We rent game machines to arcades, fairs and company parties, and customers keep asking for a coin-operated arm wrestling machine.
Ours live in vans and are played by people who pull as hard as they can, so we want one built for that.

1. One player wrestles a powered arm and chooses the strength of the opponent. The arm swings through 150 degrees at up to 36 degrees a second and can push with 250 N at the palm all the way.
2. It must never drive the player with more than 350 N at the palm, even if the controls fail. If power goes, or a service door is opened, the arm stops and holds.
3. The arm and all that carries it must stand 72 N m about the elbow.
4. Players also load the machine with 1,000 N where they stand, 400 N under the elbow, and 500 N pulled toward them by the free hand. Their push must not slide or tip it.
5. At most 1,050 mm wide, 1,200 mm deep, 2,100 mm high and 220 kg. Two people move it over a level floor without lifting gear.
6. The sides take the knocks in the van. We must be able to change them on site with hand tools.
7. Supply is 220 V, 50/60 Hz, 450 W at most. Use is indoors.
8. It takes our stock parts: a 23.6-inch open-frame monitor with VESA 100 holes, and a coin acceptor with a 64 x 124 mm front plate, a 40 x 100 mm body and four M4 bolts at 50 x 104 mm.
9. We will take 300 a year at 3,000 euros each. The maker is a sheet-metal cabinet shop, and tooling for the whole machine must stay under 30,000 euros.

---

**What the player puts into the machine**

The arm's axis runs fore and aft at elbow height, 995 mm above the floor. The forearm points 35 degrees toward the player, so a palm 235 mm along it swings at 235 x cos 35 = 192 mm from the axis. The 250 N push is then 48 N m, and the 72 N m case is 375 N at the palm. The limit of 350 N is 67 N m.

The power is small: 50 N m at 36 degrees a second (0.63 rad/s) is 31 W. The hard part is pushing that much, never much more, and giving way when the player wins.

**A force limit that software can't lift**

A servo motor could meter the force, but its limit would sit in software, and need 2 rules that out. A plain gear motor is worse. The 120 W one I choose gives 16 N m; through a 5:1 chain at 96 per cent that is 77 N m, or 400 N at the palm.

So a magnetic powder clutch rated 12 N m sits between motor and chain. Its coil current is the opponent's strength, and its size sets the ceiling: at the rated torque 12 x 5 x 0.96 = 57.6 N m, or 300 N. A cold coil on the full 24 V can take more than its rated current, and a fifth more already makes 360 N. So a limiter on the tray, in the coil's lead and out of the controller's reach, holds it at the rated 23 W / 24 V = 0.96 A. Each time the machine is switched on, the controller opens the coil fully, with the motor off and the brake on, and starts no game if the current goes higher.

When the player wins, the clutch slips and the gearhead is never driven backward. The motor works at 75 per cent of its rating. Its 40:1 gearhead gives a nominal 37.5 r/min; the 30 of a 50:1 one would make 36 degrees a second only without load.

An oil damper between clutch and chain keeps a released arm from flying back. It takes about 1.5 N m at 30 r/min, 7.5 at the arm, which leaves 50 N m at full speed, or 260 N.

A spring-applied 16 N m brake on the chain's side of the clutch holds 80 N m at the arm when power goes.

**Why the drive lies under the table**

Motor, clutch, damper and brake in one line are 670 mm long. From the front end of the arm's shaft to its back the torso has 371 mm. A clutch on the arm's own shaft would also need five times the torque. The line therefore lies in the base, and 08B chain on 12 and 60 teeth climbs 302 mm to the arm. At 72 N m the chain pulls 72 / 0.121 = 595 N, little for this size.

Four 12 mm steel bulkheads carry the units; motor, clutch and both shaft bearings sit in bored pilots. Spigoted aluminium pillars line the bulkheads up and tie rods clamp them. The carrier stands on four jack studs, and lowering it tensions the chain. It stands in a welded housing of 3 mm plate, with 4 mm free on each side.

**Elbow, shaft and bearings**

The arm is a bent 25 mm mild steel bar, welded into a hub. Where it enters the hub it sees 62 N m of bending and 72 of torsion, about 58 MPa combined against a yield of 235. The weld to the hub carries the same load; its throat isn't in the model yet and must be worked out, for fatigue too.

The 25 mm C45 shaft runs in two pillow blocks 190 mm apart. The palm is 285 mm ahead of the front one, so the shaft bends with 375 x 0.285 = 107 N m there. With torsion that is about 80 MPa. The end of the arm's keyseat governs: 93 N m and the torsion, with notch factors of 2.1 and 3, make about 180 MPa, against a yield of at least 305. The front bearing carries 0.94 kN, with up to 0.19 more from the chain. A key drives the arm, and an M6 cross bolt stops players pulling it off.

Forearm and hand are skinned polyurethane foam, moulded over the steel. At the machine's winning end the palm still clears the table by about 65 mm, room for the player's fingers. Rubber buffers stop the arm 3 degrees beyond its range. Three sector discs on the shaft report win, centre and loss.

**A base that lives in a van**

A plywood side 18 mm thick would weigh about 6.9 kg and chip at its edges. One in 1.2 mm steel weighs about the same with its folds, brace and hand cups, and it dents instead. So the base is a welded frame of 40 x 40 x 2 tube, with front, rear and floor sheets welded on.

The two sides are separate. Each slides under a strip at the front corner, hooks under the lower rail and takes three screws at the rear. The outrigger's two bolts and an earth lead also come off.

The machine stands on six levelling feet with its castors 2 mm off the floor; screwing up the feet and the step's glides puts it on the wheels. Four castors of 80 kg carry 320 kg.

**Where the player stands, leans and holds**

The player stands on a step bolted to the base, so the push on the arm and the reaction at the feet meet inside the machine and it doesn't slide. Even without the player's weight, 375 N at 1,187 mm tips with 445 N m, against 1,795 N x 0.369 m = 662 N m from the machine's own. The free hand's 500 N at 1,033 mm makes 517 N m about the step's glides; the weight balances that from 288 mm behind them, and its centre lies further back.

The step is 3 mm plate on two square tubes. Taking 1,000 N on a strip 150 mm wide between tubes 130 mm apart, it sees about 144 MPa. Its front edge overhangs the outer tube by 30 mm, and the plate alone sees 133 MPa there; with 60 mm it would see 267, over its yield. A rim welded underneath helps to spread the load. The mat's front screws stand ahead of the outer tube and keep the mat's edge down.

The grip post is aluminium with a 20 mm stem. With 500 N at its very top the stem's foot sees about 85 MPa, against a yield of 240. The 2 mm table deck couldn't take that moment, so a 6 mm plate under it spans two cross rails; two thirds of the 68 N m bend it beside the bolt hole, with 109 MPa of 235.

The elbow pad bears on the deck, through the table's shell, between the front lip and a rail, 242 mm apart. Over a 300 mm strip 400 N gives about 120 MPa, against at least 140 for DC01.

**A robot's body for 30,000 euros**

An injection mould for one side of the torso, over 800 mm high, could swallow the tooling budget. Vacuum forming needs one cheap tool per shape: thirteen for table, torso, head and lenses, plus three foam moulds, which leaves about 1,900 euros for each. Forming asks for 3 degrees of draft, and for rounded edges, 7 mm on the torso.

The head's sharp trims are too crisp to form, so they are printed in nylon and glued on. Sheet-steel parts are laser cut and folded, which needs no tools at 300 a year. The torso's sides and the head are screwed to a steel column that also holds the monitor on a VESA 100 bracket.

**Wiring and the stop loop**

Electronics sit on one tray on the base's floor. Cables rise beside the drive housing and pass the table through the drive's opening; the arm carries none. The stop button and the switches of all three doors are in series on a safety relay. It cuts motor and clutch, and the brake falls in. Only a reset button under the table restores it.

**Building it and opening it again**

The shaft line is built on the bench, put into its housing and lowered into the base while both sides are open. Table, arm shaft, arm, boss, screen column, torso, head and side panels follow, and the step comes last. The chain is tensioned at the jack nuts. Changing the clutch means lifting off torso and table and taking the housing out. That is the price of the long drive line.

**Check against the brief**

1. Met: 150 degrees. The 36 degrees a second are to be tested: the motor's nominal 37.5 r/min on 50 Hz make 37.5 x 6 / 5 = 45 at the arm, so it may slow by a fifth under load before they are lost, and on 60 Hz it runs faster. The controller holds 36 through the clutch. The push is to be tested: it is 260 N at full speed by calculation, but where the motor lifts the arm, the arm's own weight takes most of the 10 N in hand.
2. Force to be tested: with the coil held at its rated current it is 300 N from the clutch and less than 10 N from the arm's own weight, together under 310 N. Clutches vary, so a gauge at the palm has to show that it stays under 350 N, with a cold coil too; if it doesn't, the limiter is set lower. Stop and hold: missed until the brake is settled, see 3.
3. Met by calculation for the arm's bar (58 MPa) and the shaft (180 MPa); open for the bar's weld. Missed for the brake: its nominal 80 N m has only 11 per cent in hand and linings can vary by more, so it must be one of at least 1.5 x 72 / 5 = 22 N m. It has to be worked out whether this body can be had with stronger springs, or else whether a larger brake's coil fits the 450 W, and its body the few millimetres left to the rear top rail and the tie rods' nuts. The model that follows still has the 16 N m brake, and that holds up its release. The drive housing, its feet and the stays that tie it to the table are to be tested.
4. Hand hold and step met by calculation. The step's front edge and the deck's give under the elbow are to be tested. Sliding and tipping: met.
5. Met: 928 mm wide over the side lamps, 1,070 deep with the step, about 1,900 high. It will not pass a 900 mm door. The mass budget is 183 kg, but the pieces add up to about 197; both are under 220. Moving by two people is to be tested.
6. Met: five fasteners and an earth lead for each side of the base. The torso's sides stand out further and take longer: back panel and base side off, then six screws each and the leads to lamps and speaker.
7. About 435 W with everything running: 220 V x 1.1 A = 242 W at most for the motor, and 166 W for the rest through supplies at 87 per cent. There is little to spare; to be tested.
8. Met: the monitor's bracket has holes at 100 x 100 mm, and the coin door a cut-out of 41 x 101 mm with four M4 clearance holes at 50 x 104.
9. Not costed: parts, labour and the sixteen tools must be priced before release. Forming, folding and the induction motor serve the price and the tooling limit.

One more test: a stalled bout turns 12 N m x 3.93 rad/s = 47 W into heat in the clutch, and 57 W on 60 Hz, so long play needs a temperature run.

design.py (build123d, millimetres) builds the pieces and their assembly, and ends with product, the parts list, where each made piece names the folder of its shop programs. Its other words: bodies: what moves as one, the first standing still; joins: how the copies of a body hold; joints: a tree, each at 0 in the pose drawn; after: joints that move first; holds_by: the pair that keeps a setting, or hand, or load; loops: pins that close a linkage; couples: gears, screws, belts and cables; cables: drawn only; order: each copy with the way it comes from, and how far; show: about six seconds of the product at work; bends: pressed aside as the other moves; carries: the load of its use; yearly: how many are made in a year; spec: the ratings, loads, sizes and flows of such a product; drives: what moves each axis; tools: tool points with their payload. Part 1 of 6:

FILE: design.py
"""Coin-operated arm wrestling machine: a steel cabinet and table, a formed robot torso with screen, and one driven arm."""
import functools
import math
from bisect import bisect
from itertools import accumulate

from build123d import *


UP = (Align.CENTER, Align.CENTER, Align.MIN)
DOWN = (Align.CENTER, Align.CENTER, Align.MAX)
SIDES = (-1, 1)
CLEAR = {3: 3.4, 4: 4.5, 5: 5.5, 6: 6.6, 8: 9, 10: 11, 12: 13.5}  # clearance holes, ISO 273 medium
PITCH = {3: 0.5, 4: 0.7, 5: 0.8, 6: 1, 8: 1.25, 10: 1.5, 12: 1.75}  # ISO 261 coarse
PILOT, SMALL_PILOT = 3.2, 2.2  # for 4.2 and 2.9 tapping screws in sheet steel and ABS
KEY_H, KEY_SUNK = {5: 5, 6: 6, 8: 7}, {5: 3, 6: 3.5, 8: 4}  # DIN 6885 A, by width
STANDOFF_D = {3: 4.2, 4: 7.1}  # holes for self-clinching standoffs

# ---- Main levels. The cabinet's front is y = 0.
BASE_BOTTOM = 45
BASE_TOP = 800
TABLE_HALF = 415
TABLE_FRONT = -150
TABLE_REAR = 790
TABLE_TOP = 900
APRON_T = 5
SEAT = TABLE_TOP + APRON_T  # the torso stands on the apron
BACK = 765  # the torso's back plane
COLUMN_HALF = 178
COLUMN_FRONT = 526
COLUMN_TOP = 1685
BEZEL_BOTTOM = 1106
AXIS_Z = 995  # the arm's axis runs fore and aft at x = 0

# ---- Helpers for flat and folded pieces. A sheet piece is drawn with the outside of its main face on z = 0.


def polygon(*points):
    """A face inside the points, whichever way round they run."""
    area = sum(a[0] * b[1] - a[1] * b[0] for a, b in zip(points, points[1:] + points[:1]))
    return Face(Wire.make_polygon(points if area > 0 else points[::-1]))


def symmetric(*points):
    """A face inside the points and their mirror images."""
    return polygon(*points, *[(-x, y) for x, y in points[::-1] if x])


def rectangle(x0, x1, y0, y1, r=0, mode=Mode.ADD):
    with Locations(((x0 + x1) / 2, (y0 + y1) / 2)):
        RectangleRounded(x1 - x0, y1 - y0, r, mode=mode) if r else Rectangle(x1 - x0, y1 - y0, mode=mode)


def holes(points, d):
    with Locations(*points):
        Circle(d / 2, mode=Mode.SUBTRACT)


def slots(points, length, width, rotation=0):
    with Locations(*points):
        SlotOverall(length, width, rotation=rotation, mode=Mode.SUBTRACT)


def slot(length, width):
    with BuildSketch(mode=Mode.PRIVATE) as outline:
        SlotOverall(length, width)
    return outline.sketch


def grid(xs, ys):
    return [(x, y) for x in xs for y in ys]


def around(centre, offsets):
    return [(centre[0] + x, centre[1] + y) for x, y in offsets]


def both(*values):
    return [s * v for v in values for s in SIDES]


def on_circle(d, count, start=0):
    return [(d / 2 * math.cos(a), d / 2 * math.sin(a)) for a in (math.radians(start + 360 * k / count) for k in range(count))]


def flange(a, b, leg, t, down=False, r=None, relief=True):
    """Folds a leg square to the plate along its edge a to b, with the plate on the left, and relieves both ends. leg is measured outside."""
    r = r or t
    way = (Vector(b) - Vector(a)).normalized()
    long = math.dist(a, b)
    edge = Plane((*a, 0), x_dir=way, z_dir=(0, 0, 1))
    gap = r + 1.5 * t
    with Locations(edge):
        Box(long, r + t, t, align=Align.MIN, mode=Mode.SUBTRACT)
    if relief:
        with Locations(edge * Pos(-gap, 0, 0), edge * Pos(long, 0, 0)):
            Box(gap, gap, t, align=Align.MIN, mode=Mode.SUBTRACT)
    with BuildSketch(mode=Mode.PRIVATE) as section:
        with Locations((r + t, r + t)):
            Circle(r + t)
            Circle(r, mode=Mode.SUBTRACT)
        Rectangle(r + t, r + t, align=Align.MIN, mode=Mode.INTERSECT)
        rectangle(0, t, r + t, leg)
    across = Plane((*b, t), x_dir=edge.y_dir, z_dir=-way) if down else Plane((*a, 0), x_dir=edge.y_dir, z_dir=way)
    extrude(across * section.sketch, amount=long, dir=across.z_dir)


def drill(points, along, d, depth):
    """Holes from each point along a direction."""
    with Locations(*[Plane(p, z_dir=along) for p in points]):
        Cylinder(d / 2, depth, align=UP, mode=Mode.SUBTRACT)


def drill_point(points, along, d, depth):
    """The 118 degree floor of a blind hole."""
    with Locations(*[Plane(p, z_dir=along).offset(depth) for p in points]):
        Cone(d / 2, 0, 0.3 * d, align=UP, mode=Mode.SUBTRACT)


def tap(groups):
    """Tapped holes: (points, direction, thread, depth of thread, blind). A blind one is drilled four pitches deeper."""
    for points, along, d, depth, blind in groups:
        drill(points, along, d, depth)
        if blind:
            core, deep = d - PITCH[d], depth + 4 * PITCH[d]
            drill(points, along, core, deep)
            drill_point(points, along, core, deep)


def through(points, d, t):
    """Tapped holes right through a plate."""
    return [(x, y, 0) for x, y in points], (0, 0, 1), d, t, False


def block(x0, x1, y0, y1, z0, z1, mode=Mode.ADD):
    with Locations((x0, y0, z0)):
        Box(x1 - x0, y1 - y0, z1 - z0, align=Align.MIN, mode=mode)


def rod(d, z0, z1, at=(0, 0), mode=Mode.ADD):
    with Locations((*at, z0)):
        Cylinder(d / 2, z1 - z0, align=UP, mode=mode)


def turned(*profile):
    """Revolves a half section, given as (radius, z)."""
    revolve(Plane.XZ * polygon(*profile), axis=Axis.Z)


def keyway_top(d, wide):
    return d / 2 + KEY_H[wide] - KEY_SUNK[wide] + 0.3


def keyed_bore(d, wide, z0, z1):
    rod(d, z0, z1, mode=Mode.SUBTRACT)
    block(0, keyway_top(d, wide), -wide / 2, wide / 2, z0, z1, Mode.SUBTRACT)


def mirrored(part):
    with BuildPart() as other:
        add(mirror(part, about=Plane.YZ, mode=Mode.PRIVATE))
    return other.part


def at(origin, z=(0, 0, 1), x=None):
    """A place: where the piece's origin goes, and where its z and x point."""
    z = Vector(z).normalized()
    return Plane(origin, x_dir=x or ((1, 0, 0) if abs(z.X) < 0.9 else (0, 1, 0)), z_dir=z).location


X, Y, Z = Vector(1, 0, 0), Vector(0, 1, 0), Vector(0, 0, 1)

# ---- Formed shells. They are drawn lying on their backs: X across, Y up from the apron, Z toward the player.
WALL = 3
DRAFT = 3
EDGE_R = 7
CREASE_R = 1.4  # the sheet rounds off the valleys of its tool
BOND = 0.2  # glue line on the small shells
EDGE_PLAY = 0.2  # at the trimmed edges of the shells
SLOPE = math.tan(math.radians(DRAFT))
FLANK_INNER = COLUMN_HALF + 1
WING_Z, WAIST_Z, CHEST_Z = BACK - 535, BACK - 555, BACK - 505
WING_HALF, WAIST_HALF, CHEST_HALF = 448, 359, 395
WING_BOTTOM, WING_TOP = 430, 813
WING_FLAT = (578, 712)  # the straight stretch of the wing's side
WING_TIP = (353, 305)
WING_KNEE = (434, 510)
BEVEL_DROP = 35
CHEST_CREASE, CHEST_LEDGE, CHEST_TOP = 242, 304, 327
GROOVE_D, GROOVE_DEEP, SIDE_GROOVE_DEEP = 6, 1.4, 0.6  # round-bottomed panel lines, routed, and shallow where the drawn sheet is thinnest
PYRAMID_AT, PYRAMID_BASE, PYRAMID_TOP, PYRAMID_H = (308, 599), (188, 160), (88, 70), 60
BLUE_AT, RED_AT, SPEAKER_AT = (351, 712), (268, 336), (290, 139)
SIDE_LAMP_AT = (645, 135)  # Y, Z
SIDE_CAP_AT = (238, 122)
LAMP_WINDOW, LAMP_SCREWS, LAMP_PAD = 32, 44, (56, 38, 5)
PYRAMID_WINDOW = (130, 100, 10)
SPEAKER_CUT, SPEAKER_PITCH, GRILLE_D, GRILLE_PCD, GRILLE_SEAT = 93, 81.5, 162, 148, 8
WING_GROOVES = [[(437, 662), (421, 662), (419, 712), (408, 768), (397, 780), (356, 780), (354, 750)],
                [(303, 693), (197, 693), (197, 478), (218, 454), (267, 454), (267, 438)],
                [(406, 521), (420, 507)]]
WAIST_GROOVES = [[(267, 423), (267, 374)], [(249, 374), (285, 374)]]
CHEST_GROOVES = [[(288, 236), (288, 230)], [(254, 222), (272, 229), (308, 229), (326, 222)]]
SIDE_GROOVES = [[(240, 250), (189, 165), (102, 155), (16, 20)]]  # Y, Z
LAMP_FRAME = [around(SIDE_LAMP_AT, [(-60, -35), (60, -35), (60, 35), (-60, 35), (-60, -35)])]
KNEE_GROOVE = [[(0, 20), (0, WING_Z - 12)]]  # across the wing's side
SLOPE_GROOVE = ((286, 8), (276, 70))  # along the slope from its crease
CHEST_SLOPE = Plane((0, CHEST_CREASE, CHEST_Z), x_dir=(1, 0, 0), z_dir=(0, CHEST_Z - WAIST_Z, CHEST_LEDGE - CHEST_CREASE))


def lobe(outline, front, grow, facets=(), radius=EDGE_R, draft_angle=DRAFT, dome=None, wall=WALL):
    """A convex swelling of a shell: an outline at its front, drafted to the back, cut by facets (point, outward normal), all edges rounded.
    grow is 0 for the face on the tool and the wall for the outside."""
    lean = math.radians(draft_angle)
    with BuildPart() as core:
        with BuildSketch(Plane.XY.offset(front - radius)):
            add(outline)
            offset(amount=radius * (math.tan(lean) - 1 / math.cos(lean)), kind=Kind.INTERSECTION)
        extrude(amount=-front - 30)
        walls = [f for f in core.faces() if abs(f.normal_at().Z) < 0.01]
        draft(walls, Plane.XY.offset(front - radius), draft_angle)
        if dome:
            with Locations(Location(dome[0], (0, 0, -90))):
                Sphere(dome[1] - radius, rotation=(0, 90, 0), mode=Mode.INTERSECT)
        for point, normal in facets:
            normal = Vector(normal).normalized()
            split(bisect_by=Plane(Vector(point) - normal * radius, z_dir=normal), keep=Keep.BOTTOM)
        offset(amount=radius - wall + grow, kind=Kind.ARC)
    return core.part


def outside(body):
    """The free face of a shell of several lobes, with its valleys rounded."""
    skin, faces = body(WALL), body(WALL).faces()
    valleys = [e for e in skin.edges() if (e @ 0.5).Z > -20 and len(pair := [f for f in faces if e in f.edges()]) == 2
               and pair[0].normal_at(e @ 0.5).get_angle(pair[1].normal_at(e @ 0.5)) > 8]
    return skin.fillet(CREASE_R, sorted(valleys, key=lambda e: [round(v, 1) for v in e @ 0.5]))


def facet(a, b, c):
    """The plane through three points, facing the player."""
    normal = (Vector(b) - Vector(a)).cross(Vector(c) - Vector(a))
    return a, normal if normal.Z > 0 else -normal


def drafted(x, front):
    """The outside of a side wall that is x from the middle at its front: its own x runs up, its z outward."""
    return Plane((x + front * SLOPE, 0, 0), x_dir=(0, 1, 0), z_dir=(1, 0, SLOPE))


def strips(lines, width):
    """Strips along each line of points."""
    with BuildSketch(mode=Mode.PRIVATE) as band:
        for line in lines:
            for a, b in zip(line, line[1:]):
                with Locations(((a[0] + b[0]) / 2, (a[1] + b[1]) / 2)):
                    SlotCenterToCenter(math.dist(a, b), width, rotation=math.degrees(math.atan2(b[1] - a[1], b[0] - a[0])))
    return band.sketch


def grooves(plane, lines, deep=GROOVE_DEEP):
    """Panel lines in a wall whose outside lies in the plane."""
    r = GROOVE_D / 2
    for line in lines:
        points = [plane.from_local_coords((*p, r - deep)) for p in line]
        for a, b in zip(points, points[1:]):
            with Locations(Plane(a, x_dir=plane.z_dir, z_dir=b - a)):
                Cylinder(r, (b - a).length, align=UP, mode=Mode.SUBTRACT)
        with Locations(*[Plane(p, x_dir=plane.z_dir, z_dir=plane.x_dir) for p in points[points[0] == points[-1]:]]):
            Sphere(r + 0.02, mode=Mode.SUBTRACT)


@functools.cache
def flank_outlines():
    with BuildSketch(mode=Mode.PRIVATE) as wing:
        with BuildLine():
            low = TangentArc((WING_HALF, WING_FLAT[0]), WING_TIP, tangent=(0, -1))
            Line((WING_HALF, WING_FLAT[0]), (WING_HALF, WING_FLAT[1]))
            high = TangentArc((WING_HALF, WING_FLAT[1]), (420, WING_TOP), tangent=(0, 1))
            Polyline(high @ 1, (318, WING_TOP), (304, 797), (298, 745), (338, 312), low @ 1)
        make_face()
    panel = polygon((120, WING_BOTTOM), (WAIST_HALF, WING_BOTTOM), (380, 600), (330, 755), (120, 730))
    waist = polygon((120, 250), (WAIST_HALF, 250), (WAIST_HALF, 470), (120, 470))
    chest = polygon((120, -60), (CHEST_HALF, -60), (CHEST_HALF, 292), (WAIST_HALF - 6, CHEST_TOP), (120, CHEST_TOP))
    return wing.face(), panel, waist, chest


@functools.cache
def flank_body(grow):
    """Wing, waist and chest of the right side as one body."""
    wing, panel, waist, chest = flank_outlines()
    bevel = facet((WAIST_HALF - 3, WING_BOTTOM, WING_Z), (*WING_KNEE, WING_Z), (*WING_TIP, WING_Z - BEVEL_DROP))
    slope = facet((0, CHEST_CREASE, CHEST_Z), (100, CHEST_CREASE, CHEST_Z), (0, CHEST_LEDGE, WAIST_Z))
    with BuildPart() as flank:
        add(lobe(wing, WING_Z, grow, [bevel]))
        add(lobe(panel, WING_Z, grow))
        add(lobe(waist, WAIST_Z, grow))
        add(lobe(chest, CHEST_Z, grow, [slope]))
    return flank.part


def lamp_holes(at, upright=False):
    """Window and screw pilots for one lamp board: (x, y, diameter)."""
    dx, dy = (0, LAMP_SCREWS / 2) if upright else (LAMP_SCREWS / 2, 0)
    return [(*at, LAMP_WINDOW), *[(at[0] + s * dx, at[1] + s * dy, SMALL_PILOT) for s in SIDES]]


SPEAKER_SCREWS = around(SPEAKER_AT, grid(both(SPEAKER_PITCH / 2), both(SPEAKER_PITCH / 2)))
GRILLE_SCREWS, GRILLE_LEAD = around(SPEAKER_AT, on_circle(GRILLE_PCD, 4)), around(SPEAKER_AT, on_circle(GRILLE_PCD, 1, 115))[0]
FLANK_FACES = [(WING_Z, lamp_holes(BLUE_AT), WING_GROOVES), (WAIST_Z, lamp_holes(RED_AT), WAIST_GROOVES),
               (CHEST_Z, [(*SPEAKER_AT, SPEAKER_CUT), (*GRILLE_LEAD, CLEAR[5]), *[(*p, CLEAR[4]) for p in SPEAKER_SCREWS + GRILLE_SCREWS]], CHEST_GROOVES)]
WING_SIDE, CHEST_SIDE = drafted(WING_HALF, WING_Z), drafted(CHEST_HALF, CHEST_Z)
WING_ARC_R = ((WING_HALF - WING_TIP[0]) ** 2 + (WING_FLAT[0] - WING_TIP[1]) ** 2) / (2 * (WING_HALF - WING_TIP[0]))
KNEE_SIDE = Plane(Location((WING_HALF - WING_ARC_R, WING_FLAT[0], 0), (0, 0, math.degrees(math.asin((WING_KNEE[1] - WING_FLAT[0]) / WING_ARC_R)))) * drafted(WING_ARC_R, WING_Z).location)
FLANK_SIDES = [(CHEST_SIDE, SIDE_GROOVES), (WING_SIDE, LAMP_FRAME), (KNEE_SIDE, KNEE_GROOVE)]


def pierce(plane, holes, deep=2 * WALL):
    """Round holes through a wall whose outside lies in the plane."""
    for x, y, d in holes:
        with Locations(plane * Pos(x, y, 1)):
            Cylinder(d / 2, deep + 1, align=DOWN, mode=Mode.SUBTRACT)


@functools.cache
def make_right_flank():
    with BuildPart() as flank:
        add(shell(flank_body, low=(FLANK_INNER, EDGE_PLAY, EDGE_PLAY), high=(600, 900, 300)))
        for z, holes, lines in FLANK_FACES:
            pierce(Plane.XY.offset(z), holes)
            grooves(Plane.XY.offset(z), lines)
        with BuildSketch(Plane.XY.offset(WING_Z)):
            with Locations(PYRAMID_AT):
                RectangleRounded(*PYRAMID_WINDOW)
        extrude(amount=-2 * WALL, mode=Mode.SUBTRACT)
        pierce(WING_SIDE, lamp_holes(SIDE_LAMP_AT))
        for plane, lines in FLANK_SIDES:
            grooves(plane, lines, SIDE_GROOVE_DEEP)
        grooves(CHEST_SLOPE, [SLOPE_GROOVE])
    return flank.part


def make_left_flank():
    return mirrored(make_right_flank())


LAMP_PAD_PILOTS = [(x, y, 0) for x, y, _ in lamp_holes((0, 0))[1:]]


def make_lamp_pad():
    """Glued behind a lamp's window, so that the board's screws have 8 mm of plastic."""
    with BuildPart() as pad:
        with BuildSketch():
            RectangleRounded(*LAMP_PAD[:2], 4)
            holes([(0, 0)], LAMP_WINDOW)
        extrude(amount=LAMP_PAD[2])
        drill(LAMP_PAD_PILOTS, Z, SMALL_PILOT, LAMP_PAD[2])
    return pad.part


def make_chest_filler():
    """Closes the flank's inner side where the chest stands ahead of the column. Drawn in the flank's Y and Z."""
    bottom, rear, front = 170, BACK - COLUMN_FRONT - 12, CHEST_Z - WALL
    slope = CHEST_SLOPE.offset(-WALL)
    on_slope = lambda z: (slope.origin.Y + (slope.origin.Z - z) * slope.z_dir.Z / slope.z_dir.Y, z)
    with BuildPart() as filler:
        with BuildSketch():
            add(polygon((bottom, rear), (bottom, front), on_slope(front), on_slope(rear)))
            fillet(vertices().group_by(Axis.Y)[-1].sort_by(Axis.X)[-1], EDGE_R)
        extrude(amount=WALL)
    return filler.part


def shell(body, wall=WALL, low=(-600, -600, 0), high=(600, 600, 600), valleys=False):
    """A formed skin: the outside less the tool, trimmed to a box."""
    with BuildPart() as skin:
        add(outside(body) if valleys else body(wall))
        with Locations(low):
            Box(*(b - a for a, b in zip(low, high)), align=Align.MIN, mode=Mode.INTERSECT)
        add(body(0), mode=Mode.SUBTRACT)
    return skin.part


@functools.cache
def pyramid_body(grow):
    (w, h), (a, b) = PYRAMID_BASE, PYRAMID_TOP
    faces = [((s * a / 2, 0, PYRAMID_H), (s * (PYRAMID_H - 6), 0, (w - a) / 2)) for s in SIDES] + [((0, s * b / 2, PYRAMID_H), (0, s * (PYRAMID_H - 6), (h - b) / 2)) for s in SIDES]
    corners = symmetric((w / 2 - 16, -h / 2 + 3), (w / 2 - 3, -h / 2 + 16), (w / 2 - 3, h / 2 - 16), (w / 2 - 16, h / 2 - 3))
    return lobe(corners, PYRAMID_H, grow, faces)


def make_lamp_pyramid():
    with BuildPart() as pyramid:
        add(shell(pyramid_body))
        pierce(Plane.XY.offset(PYRAMID_H), lamp_holes((0, 0)))
    return pyramid.part


# Arm boss
BOSS_Z, BOSS_REAR_Z = BACK - 398, BACK - COLUMN_FRONT + 0.3
BOSS_HALF, BOSS_TOP = 99, 170
ARCH_R = 63
BOSS_FACET = Plane((BOSS_HALF, 0, BOSS_Z), x_dir=(COLUMN_HALF + 0.5 - BOSS_HALF, 0, CHEST_Z - BOSS_Z), z_dir=(BOSS_Z - CHEST_Z, 0, COLUMN_HALF + 0.5 - BOSS_HALF))
BOSS_LAMP_AT = (64, 95)


@functools.cache
def boss_body(grow):
    top = facet((0, BOSS_TOP, BOSS_Z), (100, BOSS_TOP, BOSS_Z), (0, BEZEL_BOTTOM - SEAT - 1, BOSS_REAR_Z))
    faces = [((s * BOSS_HALF, 0, BOSS_Z), (s * BOSS_FACET.z_dir.X, 0, BOSS_FACET.z_dir.Z)) for s in SIDES]
    return lobe(symmetric((230, -60), (230, 260)), BOSS_Z, grow, [top, *faces])


def arch():
    with BuildSketch(mode=Mode.PRIVATE) as opening:
        with Locations((0, AXIS_Z - SEAT)):
            Circle(ARCH_R)
            Rectangle(2 * ARCH_R, AXIS_Z - SEAT + 10, align=(Align.CENTER, Align.MAX))
    return opening.face()


def make_arm_boss():
    with BuildPart() as boss:
        add(shell(boss_body, low=(-COLUMN_HALF - 0.5, EDGE_PLAY, BOSS_REAR_Z), high=(COLUMN_HALF + 0.5, 300, 400)))
        extrude(Plane.XY.offset(BOSS_Z) * arch(), amount=2 * WALL, dir=-Z, mode=Mode.SUBTRACT)
        pierce(BOSS_FACET, lamp_holes(BOSS_LAMP_AT))
        pierce(LEFT_BOSS_FACET, lamp_holes((-BOSS_LAMP_AT[0], BOSS_LAMP_AT[1])))
    return boss.part


LEFT_BOSS_FACET = Plane((-BOSS_HALF, 0, BOSS_Z), x_dir=(BOSS_FACET.x_dir.X, 0, -BOSS_FACET.x_dir.Z), z_dir=(-BOSS_FACET.z_dir.X, 0, BOSS_FACET.z_dir.Z))

# Lamp lenses: formed acrylic caps
LENS_WALL, LENS_R, LENS_DRAFT = 2, 5, 15
LENSES = {"blue": (symmetric((35, -29), (22, 29)), 14), "red": (symmetric((39, -23), (39, 0), (19, 26)), 14), "white": (symmetric((35, -26), (35, 26)), 10),
          "side": (symmetric((52, -26), (52, 26)), 10), "boss": (symmetric((43, -24), (43, 17), (30, 26)), 10)}


def lens_body(kind):
    outline, high = LENSES[kind]
    return lambda grow: lobe(outline, high, grow, radius=LENS_R, draft_angle=LENS_DRAFT, wall=LENS_WALL)


def make_shoulder_lens():
    return shell(lens_body("blue"), LENS_WALL)


def make_chest_lens():
    return shell(lens_body("red"), LENS_WALL)


def make_pyramid_lens():
    return shell(lens_body("white"), LENS_WALL)


def make_side_lens():
    return shell(lens_body("side"), LENS_WALL)


def make_boss_lens():
    return shell(lens_body("boss"), LENS_WALL)


SIDE_CAP_D, SIDE_CAP_H, SIDE_CAP_WALL = 86, 16, 1.8


def side_cap_body(grow):
    r = (SIDE_CAP_D ** 2 / 4 + SIDE_CAP_H ** 2) / (2 * SIDE_CAP_H)
    with BuildPart() as dome:
        with Locations((0, 0, SIDE_CAP_H - r)):
            Sphere(r - SIDE_CAP_WALL + grow)
    return dome.part


def make_side_cap():
    return shell(side_cap_body, SIDE_CAP_WALL)


# Head: a face and a nape that meet at HEAD_SEAM. Y is up from the column's top.
HEAD_SEAM = 635
FACE_Z = HEAD_SEAM - 496
FACE_R = 205
FACE_CENTRE = (0, 92, FACE_Z - FACE_R)
SKULL = [(134, -50), (134, 156), (80, 209)]
EAR_HALF, EAR_TOP, EAR_Z = 172, 160, HEAD_SEAM - 522
NAPE_Z = 125
HEAD_R = 10
EYE_AT, EYE_WINDOW = (83, 137), 22
MOUTH_RIBS = (28, 54, 80)


@functools.cache
def face_body(grow):
    forehead = facet((0, 160, FACE_Z), (50, 160, FACE_Z), (0, 205, FACE_Z - 48))
    temples = [facet((s * 45, 165, FACE_Z - 6), (s * 135, 160, FACE_Z - 62), (s * 70, 207, FACE_Z - 58)) for s in SIDES]
    with BuildPart() as face:
        add(lobe(symmetric(*SKULL), FACE_Z + 5, grow, [forehead, *temples], HEAD_R, dome=(FACE_CENTRE, FACE_R)))
        for s in SIDES:
            cheek = facet((s * 138, 70, EAR_Z), (s * 140, 0, EAR_Z - 10), (s * EAR_HALF, 70, EAR_Z - 52))
            temple = facet((s * 138, 70, EAR_Z), (s * EAR_HALF, 115, EAR_Z - 62), (s * 138, 165, EAR_Z - 75))
            add(lobe(polygon((s * 112, -50), (s * EAR_HALF, -50), (s * EAR_HALF, EAR_TOP), (s * 112, EAR_TOP)), EAR_Z, grow, [cheek, temple], HEAD_R))
        brow = [facet((0, 150, FACE_Z + 10), (50, 150, FACE_Z + 10), (0, 201, FACE_Z - 38)),
                *[facet((s * 38, 150, FACE_Z + 10), (s * 122, 162, FACE_Z - 40), (s * 52, 194, FACE_Z - 37)) for s in SIDES]]
        add(lobe(symmetric((30, 145), (118, 158), (70, 201)), FACE_Z + 6, grow, brow))
    return face.part


def make_face_shell():
    with BuildPart() as face:
        add(shell(face_body, low=(-300, EDGE_PLAY, EDGE_PLAY), valleys=True))
        for s in SIDES:
            with Locations((s * EYE_AT[0], EYE_AT[1], FACE_Z - 50)):
                Cylinder(EYE_WINDOW / 2, 50, align=UP, mode=Mode.SUBTRACT)
    return face.part


def seam_outline(points, front, grown):
    """An outline of the face as it is at the seam, shrunk to the nape's front."""
    with BuildSketch(mode=Mode.PRIVATE) as outline:
        add(points)
        offset(amount=(front - grown) * SLOPE, kind=Kind.INTERSECTION)
    return outline.face()


@functools.cache
def nape_body(grow):
    crown = [facet((0, 215, 22), (50, 215, 22), (0, 172, 92)), facet((0, 172, 92), (50, 172, 92), (0, 90, NAPE_Z))]
    corners = [facet((s * 140, 0, 85), (s * 140, 100, 85), (s * 80, 0, NAPE_Z)) for s in SIDES]
    with BuildPart() as nape:
        add(lobe(seam_outline(symmetric(*SKULL), FACE_Z + 5, NAPE_Z), NAPE_Z, grow, crown + corners, HEAD_R))
        for s in SIDES:
            ear = polygon((s * 112, -50), (s * EAR_HALF, -50), (s * EAR_HALF, EAR_TOP), (s * 112, EAR_TOP))
            curve = [facet((0, 166, 22), (50, 166, 22), (0, 140, 68)), facet((0, 140, 68), (50, 140, 68), (0, 85, 104))]
            add(lobe(ear, EAR_Z, grow, curve, HEAD_R))
    return nape.part


def make_nape_shell():
    return shell(nape_body, low=(-300, EDGE_PLAY, EDGE_PLAY), valleys=True)


# Mask, ribs and beads are too crisp to form with the face, and are glued on
def on_face(sketch, proud):
    """A trim that lies on the face's dome, inside the sketch's outline."""
    with BuildPart() as trim:
        extrude(Plane.XY.offset(FACE_Z - 70) * sketch, amount=100, dir=(0, 0, 1))
        with Locations(Location(FACE_CENTRE, (0, 0, -90))):
            Sphere(FACE_R + proud, rotation=(0, 90, 0), mode=Mode.INTERSECT)
            Sphere(FACE_R + BOND, rotation=(0, 90, 0), mode=Mode.SUBTRACT)
    return trim.part


MASK_LOW = [(0, 110), (35, 108), (72, 102), (106, 106), (122, 124), (123, 150)]
MASK_HIGH = [(113, 150), (111, 126), (98, 116), (66, 116), (34, 122)]
EYE = [(54, 123), (70, 119), (97, 120), (108, 129), (109, 146), (98, 150), (61, 141)]
RIB_HALF, RIB_RISE, RIB_W = 109, 15, 13


def make_eye_mask():
    with BuildSketch() as half:
        with BuildLine():
            Spline(*MASK_LOW, tangents=[(1, 0), (0, 1)])
            Line(MASK_LOW[-1], MASK_HIGH[0])
            Spline(*MASK_HIGH)
            Polyline(MASK_HIGH[-1], (34, 141), (0, 139), MASK_LOW[0])
        make_face()
        mirror(about=Plane.YZ)
    return on_face(half.sketch, 9)


def make_right_eye_lens():
    with BuildSketch() as eye:
        add(polygon(*EYE))
        fillet(eye.vertices(), 5)
    return on_face(eye.sketch, 6)


def make_left_eye_lens():
    return mirrored(make_right_eye_lens())


def make_mouth_rib():
    """The top rib; the others are the same, turned down about the dome's centre."""
    def wave(y):
        return [(-RIB_HALF, y - RIB_RISE / 2), (-70, y - RIB_RISE / 4), (0, y + RIB_RISE / 2), (70, y - RIB_RISE / 4), (RIB_HALF, y - RIB_RISE / 2)]
    with BuildSketch() as rib:
        with BuildLine():
            upper, lower = wave(MOUTH_RIBS[-1] + RIB_W / 2), wave(MOUTH_RIBS[-1] - RIB_W / 2)
            Spline(*upper)
            Spline(*lower)
            Line(upper[0], lower[0])
            Line(upper[-1], lower[-1])
        make_face()
    return on_face(rib.sketch, 8)


CHEEK_BEAD, BROW_BEAD = [(160, 172), (160, 112), (138, 68), (137, 10)], [(68, 192), (50, 177), (57, 171), (94, 170)]
CROWN_BEAD = [(-38, 219), (-36, 209), (36, 209), (38, 219)]
JAW_EDGE_Z = 105  # the cheek bead ends bluntly here, where the jaw falls away under it


def bead(line, width, proud, rear=50, bond=BOND):
    """A raised line that follows the face, and ends this far ahead of the seam."""
    with BuildPart() as trim:
        extrude(Plane.XY.offset(rear) * strips([line], width), amount=FACE_Z, dir=Z)
        add(face_body(WALL + proud), mode=Mode.INTERSECT)
        add(face_body(WALL + bond), mode=Mode.SUBTRACT)
    return trim.part


def make_right_cheek_bead():
    with BuildPart() as trim:
        add(bead(CHEEK_BEAD, 13, 6, 12))
        block(0, EAR_HALF, 0, CHEEK_BEAD[2][1] - 4, 0, JAW_EDGE_Z, Mode.SUBTRACT)
    return trim.part


def make_left_cheek_bead():
    return mirrored(make_right_cheek_bead())


def make_right_brow_bead():
    return bead(BROW_BEAD, 7, 4)


def make_left_brow_bead():
    return mirrored(make_right_brow_bead())


def make_crown_bead():
    return bead(CROWN_BEAD, 4, 3, bond=0.3)


# ---- The arm. Its pieces are drawn about the elbow with X along the forearm.
ELBOW_Y = 330
ARM_SWEEP = 35  # the forearm points this far toward the player
ARM_RISE = 4  # and lies this far above level at the machine's winning end
ARM_RANGE = 150
CORE_D, CORE_BEND_R, CORE_TAIL, CORE_REACH = 25, 50, 62, 235
ARM_HUB_D, ARM_HUB_FROM, ARM_HUB_L = 50, 32, 88  # from the elbow along the axis
ARM_KEY = 8
ARM_SET_SCREWS = (50, 74)  # from the hub's front end
ARM_BOLT_AT, ARM_BOLT_SEAT, ARM_BOLT_BORE = 48, 18, 11  # across hub and shaft, so that the arm can't be pulled off
ROOT_D, ROOT_END = 78, 62
PALM_PLATE = (45, 56, 5)  # length, width, thickness
WRIST, WRIST_GAP = 172, 3
AXIAL = Vector(-math.sin(math.radians(ARM_SWEEP)), math.cos(math.radians(ARM_SWEEP)), 0)  # the arm's axis, backward
ON_AXIS = Plane((0, 0, 0), x_dir=(0, 0, 1), z_dir=AXIAL)
# Sections: x, y from and to, z from and to, fullness
FOREARM = [(-40, -47, 47, -50, 47, 2.4), (10, -51, 51, -57, 48, 2.5), (55, -51, 51, -58, 44, 2.6), (100, -46, 46, -50, 38, 2.6), (140, -37, 37, -38, 31, 2.5), (WRIST, -32, 32, -32, 28, 2.3)]
PALM = [(WRIST + WRIST_GAP, -30, 30, -29, 27, 2.3), (195, -42, 38, -35, 35, 2.6), (228, -47, 42, -32, 39, 2.8), (258, -45, 42, -27, 34, 2.8), (284, -42, 38, -22, 26, 2.6)]
ELBOW_CAP_AT, ELBOW_CAP = 14, (78, 60, 55)  # length, width, top
CUFF = (148, 164)
CUFF_PLATE = [(88, -30), (CUFF[0] + 4, -23), (CUFF[0] + 4, 23), (88, 30)]
CUFF_PLATES = [(Location(), 44, 0.16), (Rot(180, 0, 0), 57, 0.28)]  # above and below: height at its root, and fall toward the wrist
FINGER_D, FINGER_PITCH, FINGER_ROOT, KNUCKLE, FINGER_TIP = 23, 20, (212, 30), (262, 24), (279, -8)
THUMB = ((215, 26, 0), (292, 52, -2), 20, 12)  # root, tip and their radii


def section(x, y0, y1, z0, z1, n):
    """The outline across X at x, widest at z = 0 where the mould parts. n: 2 is an ellipse, 3 is full."""
    y, half, edges = (y0 + y1) / 2, (y1 - y0) / 2, []
    for high in (z1, z0):
        lean = min(SLOPE * abs(high), 0.6 * half)
        turns = [k * math.pi / 400 for k in range(401)]
        rise = [abs(math.sin(t)) ** (2 / n) if 0 < k < 400 else 0 for k, t in enumerate(turns)]
        fine = [Vector(x, y + (half - lean * r) * math.copysign(abs(math.cos(t)) ** (2 / n), math.cos(t)), high * r) for t, r in zip(turns, rise)]
        run = [0, *accumulate((b - a).length for a, b in zip(fine, fine[1:]))]
        spots = [(bisect(run, s := run[-1] * k / 12) - 1, s) for k in range(1, 12)]
        points = [fine[0], *(fine[i] + (fine[i + 1] - fine[i]) * ((s - run[i]) / (run[i + 1] - run[i])) for i, s in spots), fine[-1]]
        ways = [Vector(0, -lean, way * high).normalized() * (run[-1] / 12) for way in (1, -1)]
        edges.append(Edge.make_spline(points, ways, parameters=list(range(13)), scale=False))
    return Wire(edges)


def domed(row, depth):
    """Rows that close an end with a dome, from its tip inward."""
    x, y0, y1, z0, z1, n = row
    y = (y0 + y1) / 2
    return [(x + depth * (1 - math.sqrt(1 - f * f)), y + (y0 - y) * f, y + (y1 - y) * f, z0 * f, z1 * f, n) for f in (0.12, 0.2, 0.3, 0.4, 0.5, 0.6, 0.7, 0.8, 0.87, 0.93, 0.97, 0.99, 1)]


def limb(rows, count=22):
    """A smooth solid through the rows, lofted at even steps on curves that never overshoot them."""
    steps = [math.hypot(b[0] - a[0], max(abs(v - u) for u, v in zip(a[1:5], b[1:5]))) for a, b in zip(rows, rows[1:])]
    rates = [[(v - u) / h for u, v in zip(a, b)] for a, b, h in zip(rows, rows[1:], steps)]
    slopes = [rates[0], *([2 * p * q / (p + q) if p * q > 0 else 0 for p, q in zip(a, b)] for a, b in zip(rates, rates[1:])), rates[-1]]
    sections = []
    for i in range(count):
        s, k = i * sum(steps) / (count - 1), 0
        while k < len(steps) - 1 and s > steps[k]:
            s, k = s - steps[k], k + 1
        t, h = s / steps[k], steps[k]
        sections.append(section(*[(1 + 2 * t) * (1 - t) ** 2 * a + t * (1 - t) ** 2 * h * p + t * t * (3 - 2 * t) * b + t * t * (t - 1) * h * q
                                  for a, b, p, q in zip(rows[k], rows[k + 1], slopes[k], slopes[k + 1])]))
    return Solid.make_loft(sections)


def finger(a, b, ra, rb):
    """A tapered rod with round ends."""
    long = math.dist(a, b)
    s = (ra - rb) / long
    c = math.sqrt(1 - s * s)
    with BuildPart(mode=Mode.PRIVATE) as bone:
        with BuildSketch(Plane.XZ):
            with BuildLine():
                RadiusArc((0, -ra), (ra * c, ra * s), -ra)
                Line((ra * c, ra * s), (rb * c, long + rb * s))
                RadiusArc((rb * c, long + rb * s), (0, long + rb), -rb)
                Line((0, long + rb), (0, -ra))
            make_face()
        revolve(axis=Axis.Z)
    return at(a, Vector(b) - Vector(a), (Vector(b) - Vector(a)).cross(Y).normalized()) * bone.part


@functools.cache
def make_arm_core():
    with BuildPart() as core:
        with BuildLine() as path:
            FilletPolyline(AXIAL * CORE_TAIL, (0, 0, 0), (CORE_REACH, 0, 0), radius=CORE_BEND_R)
        with BuildSketch(ON_AXIS.offset(CORE_TAIL)):
            Circle(CORE_D / 2)
        sweep(path=path.line)
    return core.part


def make_palm_plate():
    long, wide, t = PALM_PLATE
    with BuildPart() as plate:
        with BuildSketch():
            rectangle(-long / 2, long / 2, -wide / 2, wide / 2, 6)
            rectangle(-long, 0, -CORE_D / 2 - 0.1, CORE_D / 2 + 0.1, mode=Mode.SUBTRACT)
        extrude(amount=t)
    return plate.part


ARM_HUB_TAPS = [([(ARM_HUB_D / 2, 0, z) for z in ARM_SET_SCREWS], (-1, 0, 0), 8, 13, False), ([(0, -ARM_HUB_D / 2, ARM_BOLT_AT)], (0, 1, 0), 6, 13, False)]
ARM_BOLT_HOLE = [(0, ARM_HUB_D / 2, ARM_BOLT_AT)]


def make_arm_hub():
    r, bore = ARM_HUB_D / 2, CORE_D / 2
    with BuildPart() as hub:
        turned((bore + 1, 0), (r - 1, 0), (r, 1), (r, ARM_HUB_L - 1), (r - 1, ARM_HUB_L), (bore + 1, ARM_HUB_L), (bore, ARM_HUB_L - 1), (bore, 1))
        keyed_bore(CORE_D, ARM_KEY, 0, ARM_HUB_L)
        drill(ARM_BOLT_HOLE, -Y, CLEAR[6], r)
        drill(ARM_BOLT_HOLE, -Y, ARM_BOLT_BORE, r - ARM_BOLT_SEAT)
        tap(ARM_HUB_TAPS)
    return hub.part


ON_PALM = Pos(CORE_REACH, 0, -PALM_PLATE[2] / 2)
ON_HUB = ON_AXIS.offset(ARM_HUB_FROM).location


def cuff_plate(high, fall):
    with BuildPart(mode=Mode.PRIVATE) as plate:
        with BuildSketch(Plane.XY.offset(10)):
            add(polygon(*CUFF_PLATE))
            fillet(vertices(), 6)
        extrude(amount=high - 4, taper=DRAFT)
        split(bisect_by=Plane((CUFF_PLATE[0][0], 0, high), z_dir=(fall, 0, 1)), keep=Keep.BOTTOM)
        for s in SIDES:
            split(bisect_by=Plane((CUFF_PLATE[0][0], s * 14, high), z_dir=(fall + 0.04, s * 0.6, 1)), keep=Keep.BOTTOM)
    return plate.part


@functools.cache
def forearm_skin():
    long, wide, top = ELBOW_CAP
    with BuildPart() as skin:
        add(limb(domed(FOREARM[0], 42) + FOREARM[1:]))
        with Locations(ON_AXIS.offset(12)):
            Cone(ROOT_D / 2 + 3, ROOT_D / 2 - 3, ROOT_END - 12, align=UP)
        with BuildPart() as cap:
            with BuildSketch(Plane.XY.offset(top - 2)):
                with Locations((ELBOW_CAP_AT, 0)):
                    SlotOverall(long, wide)
            extrude(amount=-35, taper=-DRAFT)
            fillet(cap.edges().group_by(Axis.Z)[-1], 9)
            with BuildSketch(Plane.XY.offset(top - 4)):
                with Locations((ELBOW_CAP_AT, 0)):
                    SlotOverall(long - 26, wide - 26)
            extrude(amount=5, taper=20)
        for side, high, fall in CUFF_PLATES:
            add(side * cuff_plate(high, fall))
        add(Solid.make_loft([section(CUFF[0], -39, 39, -40, 34, 2.5), section(CUFF[1], -36, 36, -37, 32, 2.4)]))
    return skin.part


def make_forearm():
    with BuildPart() as forearm:
        add(forearm_skin())
        with Locations(ON_HUB):
            Cylinder(ARM_HUB_D / 2, ARM_HUB_L, align=UP, mode=Mode.SUBTRACT)
        add(make_arm_core(), mode=Mode.SUBTRACT)
    return forearm.part


@functools.cache
def hand_skin():
    r = FINGER_D / 2
    with BuildPart() as skin:
        add(limb(PALM[:-1] + domed(PALM[-1], -20)[::-1]))
        for k in (-1.5, -0.5, 0.5, 1.5):
            y, drop = k * FINGER_PITCH - 3, 7 * (abs(k) - 0.5)
            add(finger((FINGER_ROOT[0], 0.85 * y, FINGER_ROOT[1] - drop - 3), (KNUCKLE[0], y, KNUCKLE[1] - drop), r, r + 1))
            add(finger((KNUCKLE[0] + 6, y, KNUCKLE[1] - drop - 7), (FINGER_TIP[0] - drop / 2, y, FINGER_TIP[1]), r, r - 0.5))
        add(finger(*THUMB))
    return skin.part


def make_hand():
    with BuildPart() as hand:
        add(hand_skin())
        add(make_arm_core(), mode=Mode.SUBTRACT)
        add(ON_PALM * make_palm_plate(), mode=Mode.SUBTRACT)
    return hand.part


# ---- The base: tube frame, floor, front, rear and doors are one weldment in one colour
SHEET, BRACKET, PLATE, HEAVY = 1.2, 2, 3, 12  # the usual thicknesses of steel
TRIM_T = 2  # acrylic and rubber trims
TUBE, TUBE_WALL, TUBE_R = 40, 2, 4
RAIL = 698
FRAME_X = (RAIL + TUBE) / 2  # middle of the side rails
SKIN_X = RAIL / 2 + TUBE + SHEET
FRAME_FRONT, FRAME_REAR = SHEET + TUBE / 2, SHEET + 1.5 * TUBE + RAIL
MID_Y = (FRAME_FRONT + FRAME_REAR) / 2
SKIN_REAR = 2 * MID_Y
LOW_RAIL_Z, TOP_RAIL_Z = BASE_BOTTOM + TUBE / 2, BASE_TOP - TUBE / 2
FLOOR_Z = BASE_BOTTOM + TUBE
FLOOR_TOP = FLOOR_Z + SHEET
RETURN = 18  # the corner strips
PANEL_PLAY, PANEL_FRONT, PANEL_RETURN, PANEL_HOOK = 0.5, 6, 62, 16  # a side panel slides under its corner strip, hooks under the low rail and is screwed at the rear
STRIP_X = SKIN_X + PANEL_PLAY + SHEET
PANEL_HALF = STRIP_X - RETURN
PANEL_SCREWS, CLINCH_HOLE = grid(both(337), (130, 420, 710)), 6.4
BRACE, BRACE_R, BRACE_L, SIDE_BRACE_Z = 20, 3, 652, 732  # square tube that stiffens doors and side panels
HAND_SLOTS, HAND_SLOT, GRIP_CUP = [(MID_Y + y, 690) for y in both(235)], (115, 32), (125, 64, 28)
STEP_BOLTS = both(116, 330)
TOP_RAIL_BOLTS = both(325)
TABLE_BOLTS_Y = [MID_Y + y for y in TOP_RAIL_BOLTS]
HOUSING_BOLTS_X, HOUSING_BOLTS_Y = both(108), (430, 690)
OUTRIGGER_Y, OUTRIGGER_W, OUTRIGGER_H, OUTRIGGER_OUT, OUTRIGGER_BOLTS = 704, 148, 190, 58, (110, 180)
OUTRIGGER_FOOT, OUTRIGGER_PLATE = 32, (660, 6)  # its foot, from the panel; front edge and thickness of the plate behind it
SLEEVE_D, SLEEVE_WALL, SLEEVE_HOLE = 12, 1.5, 12.2  # welded through the rails, so that bolts clamp solid steel
FLOAT_HOLE = 13  # under a thick washer, lets an M8 bolt float 2.5 each way where two weldments meet
THICK_WASHER_D, THICK_WASHER_T = 23, 4  # DIN 6340 M8
TABLE_SLEEVE_D, TABLE_SLEEVE_HOLE = FLOAT_HOLE + 2 * SLEEVE_WALL, 16.2
DOOR_RAIL, DOOR_RAIL_R = 25, 3  # carries the coin shelf
CASTORS, CASTOR_PITCH, CASTOR_PLATE = grid(both(280), (115, 600)), 48, (110, 70, 8)
TRAY_X, TRAY_Y, TRAY_POSTS, TRAY_LIFT = 320, (70, 385), grid(both(305), (90, 365)), 14
COIN_DOOR, LOWER_DOOR, DOOR_GAP, DOOR_LIP = (-150, 150, 407, 748), (-360, 360, 107, 364), 2.5, 12
HINGE_L, KNUCKLE_D, LEAF_W, LEAF_T = 96, 5.4, 18, 1.5
COIN_HINGES_Z, LOWER_HINGES_X = (483, 672), both(85)
COIN_PIN_X, LOWER_PIN_Z = COIN_DOOR[0] - DOOR_GAP / 2, LOWER_DOOR[2] - DOOR_GAP / 2
COIN_LOCK, LOWER_LOCK = (124, 617), (0, 334)
LOWER_BRACES_Z, LOWER_STILE_Z = (140, 308), (130, 358)  # the lower door's frame
DOOR_STAY_X, DOOR_STAY_PINS, LOWER_DOOR_OPEN = 334.5, ((100, 355), (SHEET + BRACE + 10, 190)), 85  # its pins on the frame and on the door, as (y, z)
LUG_W, LUG_T, PIVOT_L = 24, 8, 10  # the stay's lugs, and the shoulder of its screws
KEEPER, KEEPER_WALL, KEEPER_R, KEEPER_L, KEEPER_AT = 15, 1.5, 2.5, 80, 29.5  # square tube behind the panel, and its middle from the lock
ACCEPTOR_AT, ACCEPTOR_PLATE, ACCEPTOR_BODY, ACCEPTOR_BOLTS = (68, 633), (64, 124), (40, 100, 95), grid(both(25), both(52))
TICKET_AT, TICKET_SLOT, TICKET_STUDS = (-69, 641), (36, 4), [(0, 42), (0, -62)]
OVAL_AT, OVAL = (-69, 617), (76, 35)
HATCH, REAR_HINGES_Z, REAR_LOCK, REAR_STOPS_Z, REAR_STILE = (-300, 300, 230, 735), (320, 645), (-274, 482), (290, 675), (-245, 490)  # the stile's x and length
REAR_PIN_X = HATCH[1] + DOOR_GAP / 2
REAR_DOOR_EARTH, CABINET_EARTH, COIN_DOOR_EARTH, LOWER_DOOR_EARTH, SIDE_EARTH = (250, 280), (195, 140), (-110, 560), (-250, 180), (640, 200)
STUD_HOLE = 4  # for a self-clinching M4 stud
FAN_AT, INLET_AT, INLET_CUT, INLET_SCREWS = (-220, 152), (250, 145), (27.5, 47.5), 40
FAN_SCREWS = grid(both(52.5), both(52.5))
DOOR_SWITCH_CLICK, DOOR_SWITCH_PRESS, DOOR_SWITCH_HOLES = 18.5, 2.5, [(-11.1, -5.15), (11.1, 5.15)]  # a shut door presses the lever 2.5 past its click, 1.9 with the cam's play
DOOR_SWITCH_IN = DOOR_SWITCH_CLICK - DOOR_SWITCH_PRESS
REAR_SWITCH_Z, COIN_SWITCH_Z, LOWER_SWITCH_X, SWITCH_TAB_HALF, SWITCH_TAB = 570, 700, -75, 22, 32  # each beside its lock's keeper
SHELF_X, SHELF_DEPTH, SHELF_TOP = (-104, 148), 195, 405
COIN_BOX, TICKET_BIN = (150, 160, 107), (50, 160, 40)


def square_tube(length, size=TUBE, wall=TUBE_WALL, r=TUBE_R, bolts=(), d=SLEEVE_HOLE):
    """A length of square tube along X, with holes along Z."""
    with BuildPart() as tube:
        with BuildSketch(Plane.YZ):
            RectangleRounded(size, size, r)
            RectangleRounded(size - 2 * wall, size - 2 * wall, r - wall, mode=Mode.SUBTRACT)
        extrude(amount=length / 2, both=True)
        if bolts:
            drill([(x, 0, -size / 2) for x in bolts], Z, d, size)
    return tube.part


def make_upright():
    return square_tube(BASE_TOP - BASE_BOTTOM - HEAVY)


def make_rail():
    return square_tube(RAIL)


def make_sill_rail():
    return square_tube(RAIL, bolts=STEP_BOLTS)


def make_top_rail():
    return square_tube(RAIL, bolts=TOP_RAIL_BOLTS, d=TABLE_SLEEVE_HOLE)


def make_drive_rail():
    return square_tube(RAIL, bolts=HOUSING_BOLTS_X)


def make_door_rail():
    return square_tube(RAIL, DOOR_RAIL, TUBE_WALL, DOOR_RAIL_R)


def make_door_brace():
    return square_tube(BRACE_L, BRACE, KEEPER_WALL, BRACE_R)


def make_lower_door_stile():
    return square_tube(LOWER_STILE_Z[1] - LOWER_STILE_Z[0], BRACE, KEEPER_WALL, BRACE_R)


def make_rear_door_stile():
    return square_tube(REAR_STILE[1], BRACE, KEEPER_WALL, BRACE_R)


def make_crush_sleeve():
    return ring(SLEEVE_D - 2 * SLEEVE_WALL, SLEEVE_D, TUBE)


def make_table_sleeve():
    """Welded through a top rail and dressed flush for its washer."""
    return ring(FLOAT_HOLE, TABLE_SLEEVE_D, TUBE)


STAY_LUG_TAPS = [through([(0, 0)], 5, LUG_T)]


def stay_lug(reach):
    """Its hole is the origin, and its welded edge lies this far ahead."""
    with BuildPart() as lug:
        with BuildSketch():
            rectangle(-reach, LUG_W / 2, -LUG_W / 2, LUG_W / 2)
            fillet(vertices().group_by(Axis.X)[-1], 8)
        extrude(amount=LUG_T)
        tap(STAY_LUG_TAPS)
    return lug.part


def make_frame_lug():
    return stay_lug(DOOR_STAY_PINS[0][0] - SHEET - BRACE - 2)


def make_door_lug():
    return stay_lug(DOOR_STAY_PINS[1][0] - SHEET - BRACE)


def make_lock_keeper():
    return square_tube(KEEPER_L, KEEPER, KEEPER_WALL, KEEPER_R)


FOOT_PLATE_TAPS = [through([(0, 0)], 12, HEAVY)]
CASTOR_PLATE_TAPS = [through(grid(both(CASTOR_PITCH / 2), both(CASTOR_PITCH / 2)), 6, CASTOR_PLATE[2])]


def make_foot_plate():
    """Caps the upright's lower end."""
    with BuildPart() as plate:
        with BuildSketch():
            RectangleRounded(TUBE, TUBE, TUBE_R)
        extrude(amount=HEAVY)
        tap(FOOT_PLATE_TAPS)
    return plate.part


def make_castor_plate():
    long, wide, t = CASTOR_PLATE
    reach = RAIL / 2 - CASTORS[-1][0]
    with BuildPart() as plate:
        with BuildSketch():
            rectangle(reach - long, reach, -wide / 2, wide / 2, 3)
        extrude(amount=t)
        tap(CASTOR_PLATE_TAPS)
    return plate.part


def make_floor():
    with BuildPart() as floor:
        with BuildSketch():
            rectangle(-SKIN_X + 3, SKIN_X - 3, 3, SKIN_REAR - 3)
            with Locations(*grid(both(FRAME_X), (FRAME_FRONT, FRAME_REAR))):
                Rectangle(TUBE + 2, TUBE + 2, mode=Mode.SUBTRACT)
            holes(grid(HOUSING_BOLTS_X, HOUSING_BOLTS_Y), CLEAR[8])
            holes(TRAY_POSTS, STANDOFF_D[4])
            slots(grid(range(-200, -341, -20), (500,)), 110, 6, 90)  # air inlet
        extrude(amount=SHEET)
    return floor.part

@functools.cache
def make_left_side_panel():
    rear, bottom, top = SKIN_REAR + SHEET, BASE_BOTTOM - SHEET, BASE_TOP - PANEL_PLAY
    with BuildPart() as panel:
        with BuildSketch():
            rectangle(PANEL_FRONT, rear, bottom - PANEL_PLAY, top)
            slots(HAND_SLOTS, *HAND_SLOT)
            holes(grid((OUTRIGGER_Y,), OUTRIGGER_BOLTS), CLEAR[8])
            holes([SIDE_EARTH], STUD_HOLE)
        extrude(amount=SHEET)
        flange((rear, bottom - PANEL_PLAY), (rear, top), PANEL_RETURN, SHEET)
        flange((MID_Y - BRACE_L / 2, bottom - PANEL_PLAY), (MID_Y + BRACE_L / 2, bottom - PANEL_PLAY), PANEL_HOOK, SHEET)
        drill([(rear, z, SKIN_X - x) for x, z in PANEL_SCREWS if x > 0], -X, CLEAR[6], SHEET)
    return panel.part


def make_right_side_panel():
    return mirrored(make_left_side_panel())


def make_corner_strip():
    half = (BASE_TOP - BASE_BOTTOM) / 2
    with BuildPart() as strip:
        with BuildSketch():
            rectangle(0, RETURN, -half, half)
        extrude(amount=SHEET)
        flange((0, half), (0, -half), RETURN, SHEET)
    return strip.part


def hinge_notches(points, rotation):
    with Locations(*points):
        Rectangle(KNUCKLE_D + 0.8, HINGE_L + 2, rotation=rotation, mode=Mode.SUBTRACT)


def lock_hole(centre, rotation):
    """For a 19 mm cam lock with flats 16 apart."""
    with BuildSketch(mode=Mode.PRIVATE) as hole:
        with Locations(centre):
            Circle(9.65)
            Rectangle(20, 16.3, rotation=rotation, mode=Mode.INTERSECT)
    add(hole.sketch, mode=Mode.SUBTRACT)


def make_front_panel():
    with BuildPart() as panel:
        with BuildSketch():
            rectangle(-PANEL_HALF, PANEL_HALF, BASE_BOTTOM, BASE_TOP)
            for x0, x1, z0, z1 in (COIN_DOOR, LOWER_DOOR):
                rectangle(x0 - DOOR_GAP, x1 + DOOR_GAP, z0 - DOOR_GAP, z1 + DOOR_GAP, mode=Mode.SUBTRACT)
            hinge_notches(grid((COIN_PIN_X,), COIN_HINGES_Z), 0)
            hinge_notches(grid(LOWER_HINGES_X, (LOWER_PIN_Z,)), 90)
            holes(grid(STEP_BOLTS, (LOW_RAIL_Z,)), CLEAR[8])
        extrude(amount=SHEET)
        side, top = COIN_DOOR[1] + DOOR_GAP, LOWER_DOOR[3] + DOOR_GAP  # tabs for the door switches
        flange((side, COIN_SWITCH_Z + SWITCH_TAB_HALF), (side, COIN_SWITCH_Z - SWITCH_TAB_HALF), SWITCH_TAB, SHEET, down=True)
        flange((LOWER_SWITCH_X - SWITCH_TAB_HALF, top), (LOWER_SWITCH_X + SWITCH_TAB_HALF, top), SWITCH_TAB, SHEET, down=True)
        drill([(side, COIN_SWITCH_Z - x, y - DOOR_SWITCH_IN) for x, y in DOOR_SWITCH_HOLES], X, SMALL_PILOT, SHEET)
        drill([(LOWER_SWITCH_X + x, top, y - DOOR_SWITCH_IN) for x, y in DOOR_SWITCH_HOLES], Y, SMALL_PILOT, SHEET)
    return panel.part


def make_coin_door():
    x0, x1, z0, z1 = COIN_DOOR
    with BuildPart() as door:
        with BuildSketch():
            rectangle(*COIN_DOOR)
            hinge_notches(grid((COIN_PIN_X,), COIN_HINGES_Z), 0)
            lock_hole(COIN_LOCK, 0)
            with Locations(ACCEPTOR_AT):
                RectangleRounded(ACCEPTOR_BODY[0] + 1, ACCEPTOR_BODY[1] + 1, 1, mode=Mode.SUBTRACT)
            holes(around(ACCEPTOR_AT, ACCEPTOR_BOLTS), CLEAR[4])
            slots([TICKET_AT], *TICKET_SLOT)
            holes([*around(TICKET_AT, TICKET_STUDS), COIN_DOOR_EARTH], STUD_HOLE)
        extrude(amount=SHEET)
        flange((x0 + 8, z0), (x1 - 8, z0), DOOR_LIP, SHEET, down=True)
        flange((x1 - 8, z1), (x0 + 8, z1), DOOR_LIP, SHEET, down=True)
    return door.part


def make_lower_door():
    x0, x1, z0, z1 = LOWER_DOOR
    with BuildPart() as door:
        with BuildSketch():
            rectangle(*LOWER_DOOR)
            hinge_notches(grid(LOWER_HINGES_X, (LOWER_PIN_Z,)), 90)
            lock_hole(LOWER_LOCK, 90)
            holes([LOWER_DOOR_EARTH], STUD_HOLE)
        extrude(amount=SHEET)
        flange((x1 - 16, z1), (KEEPER_L / 2 + 6, z1), DOOR_LIP, SHEET, down=True)
        flange((LOWER_SWITCH_X - SWITCH_TAB_HALF - 3, z1), (x0 + 16, z1), DOOR_LIP, SHEET, down=True)
    return door.part
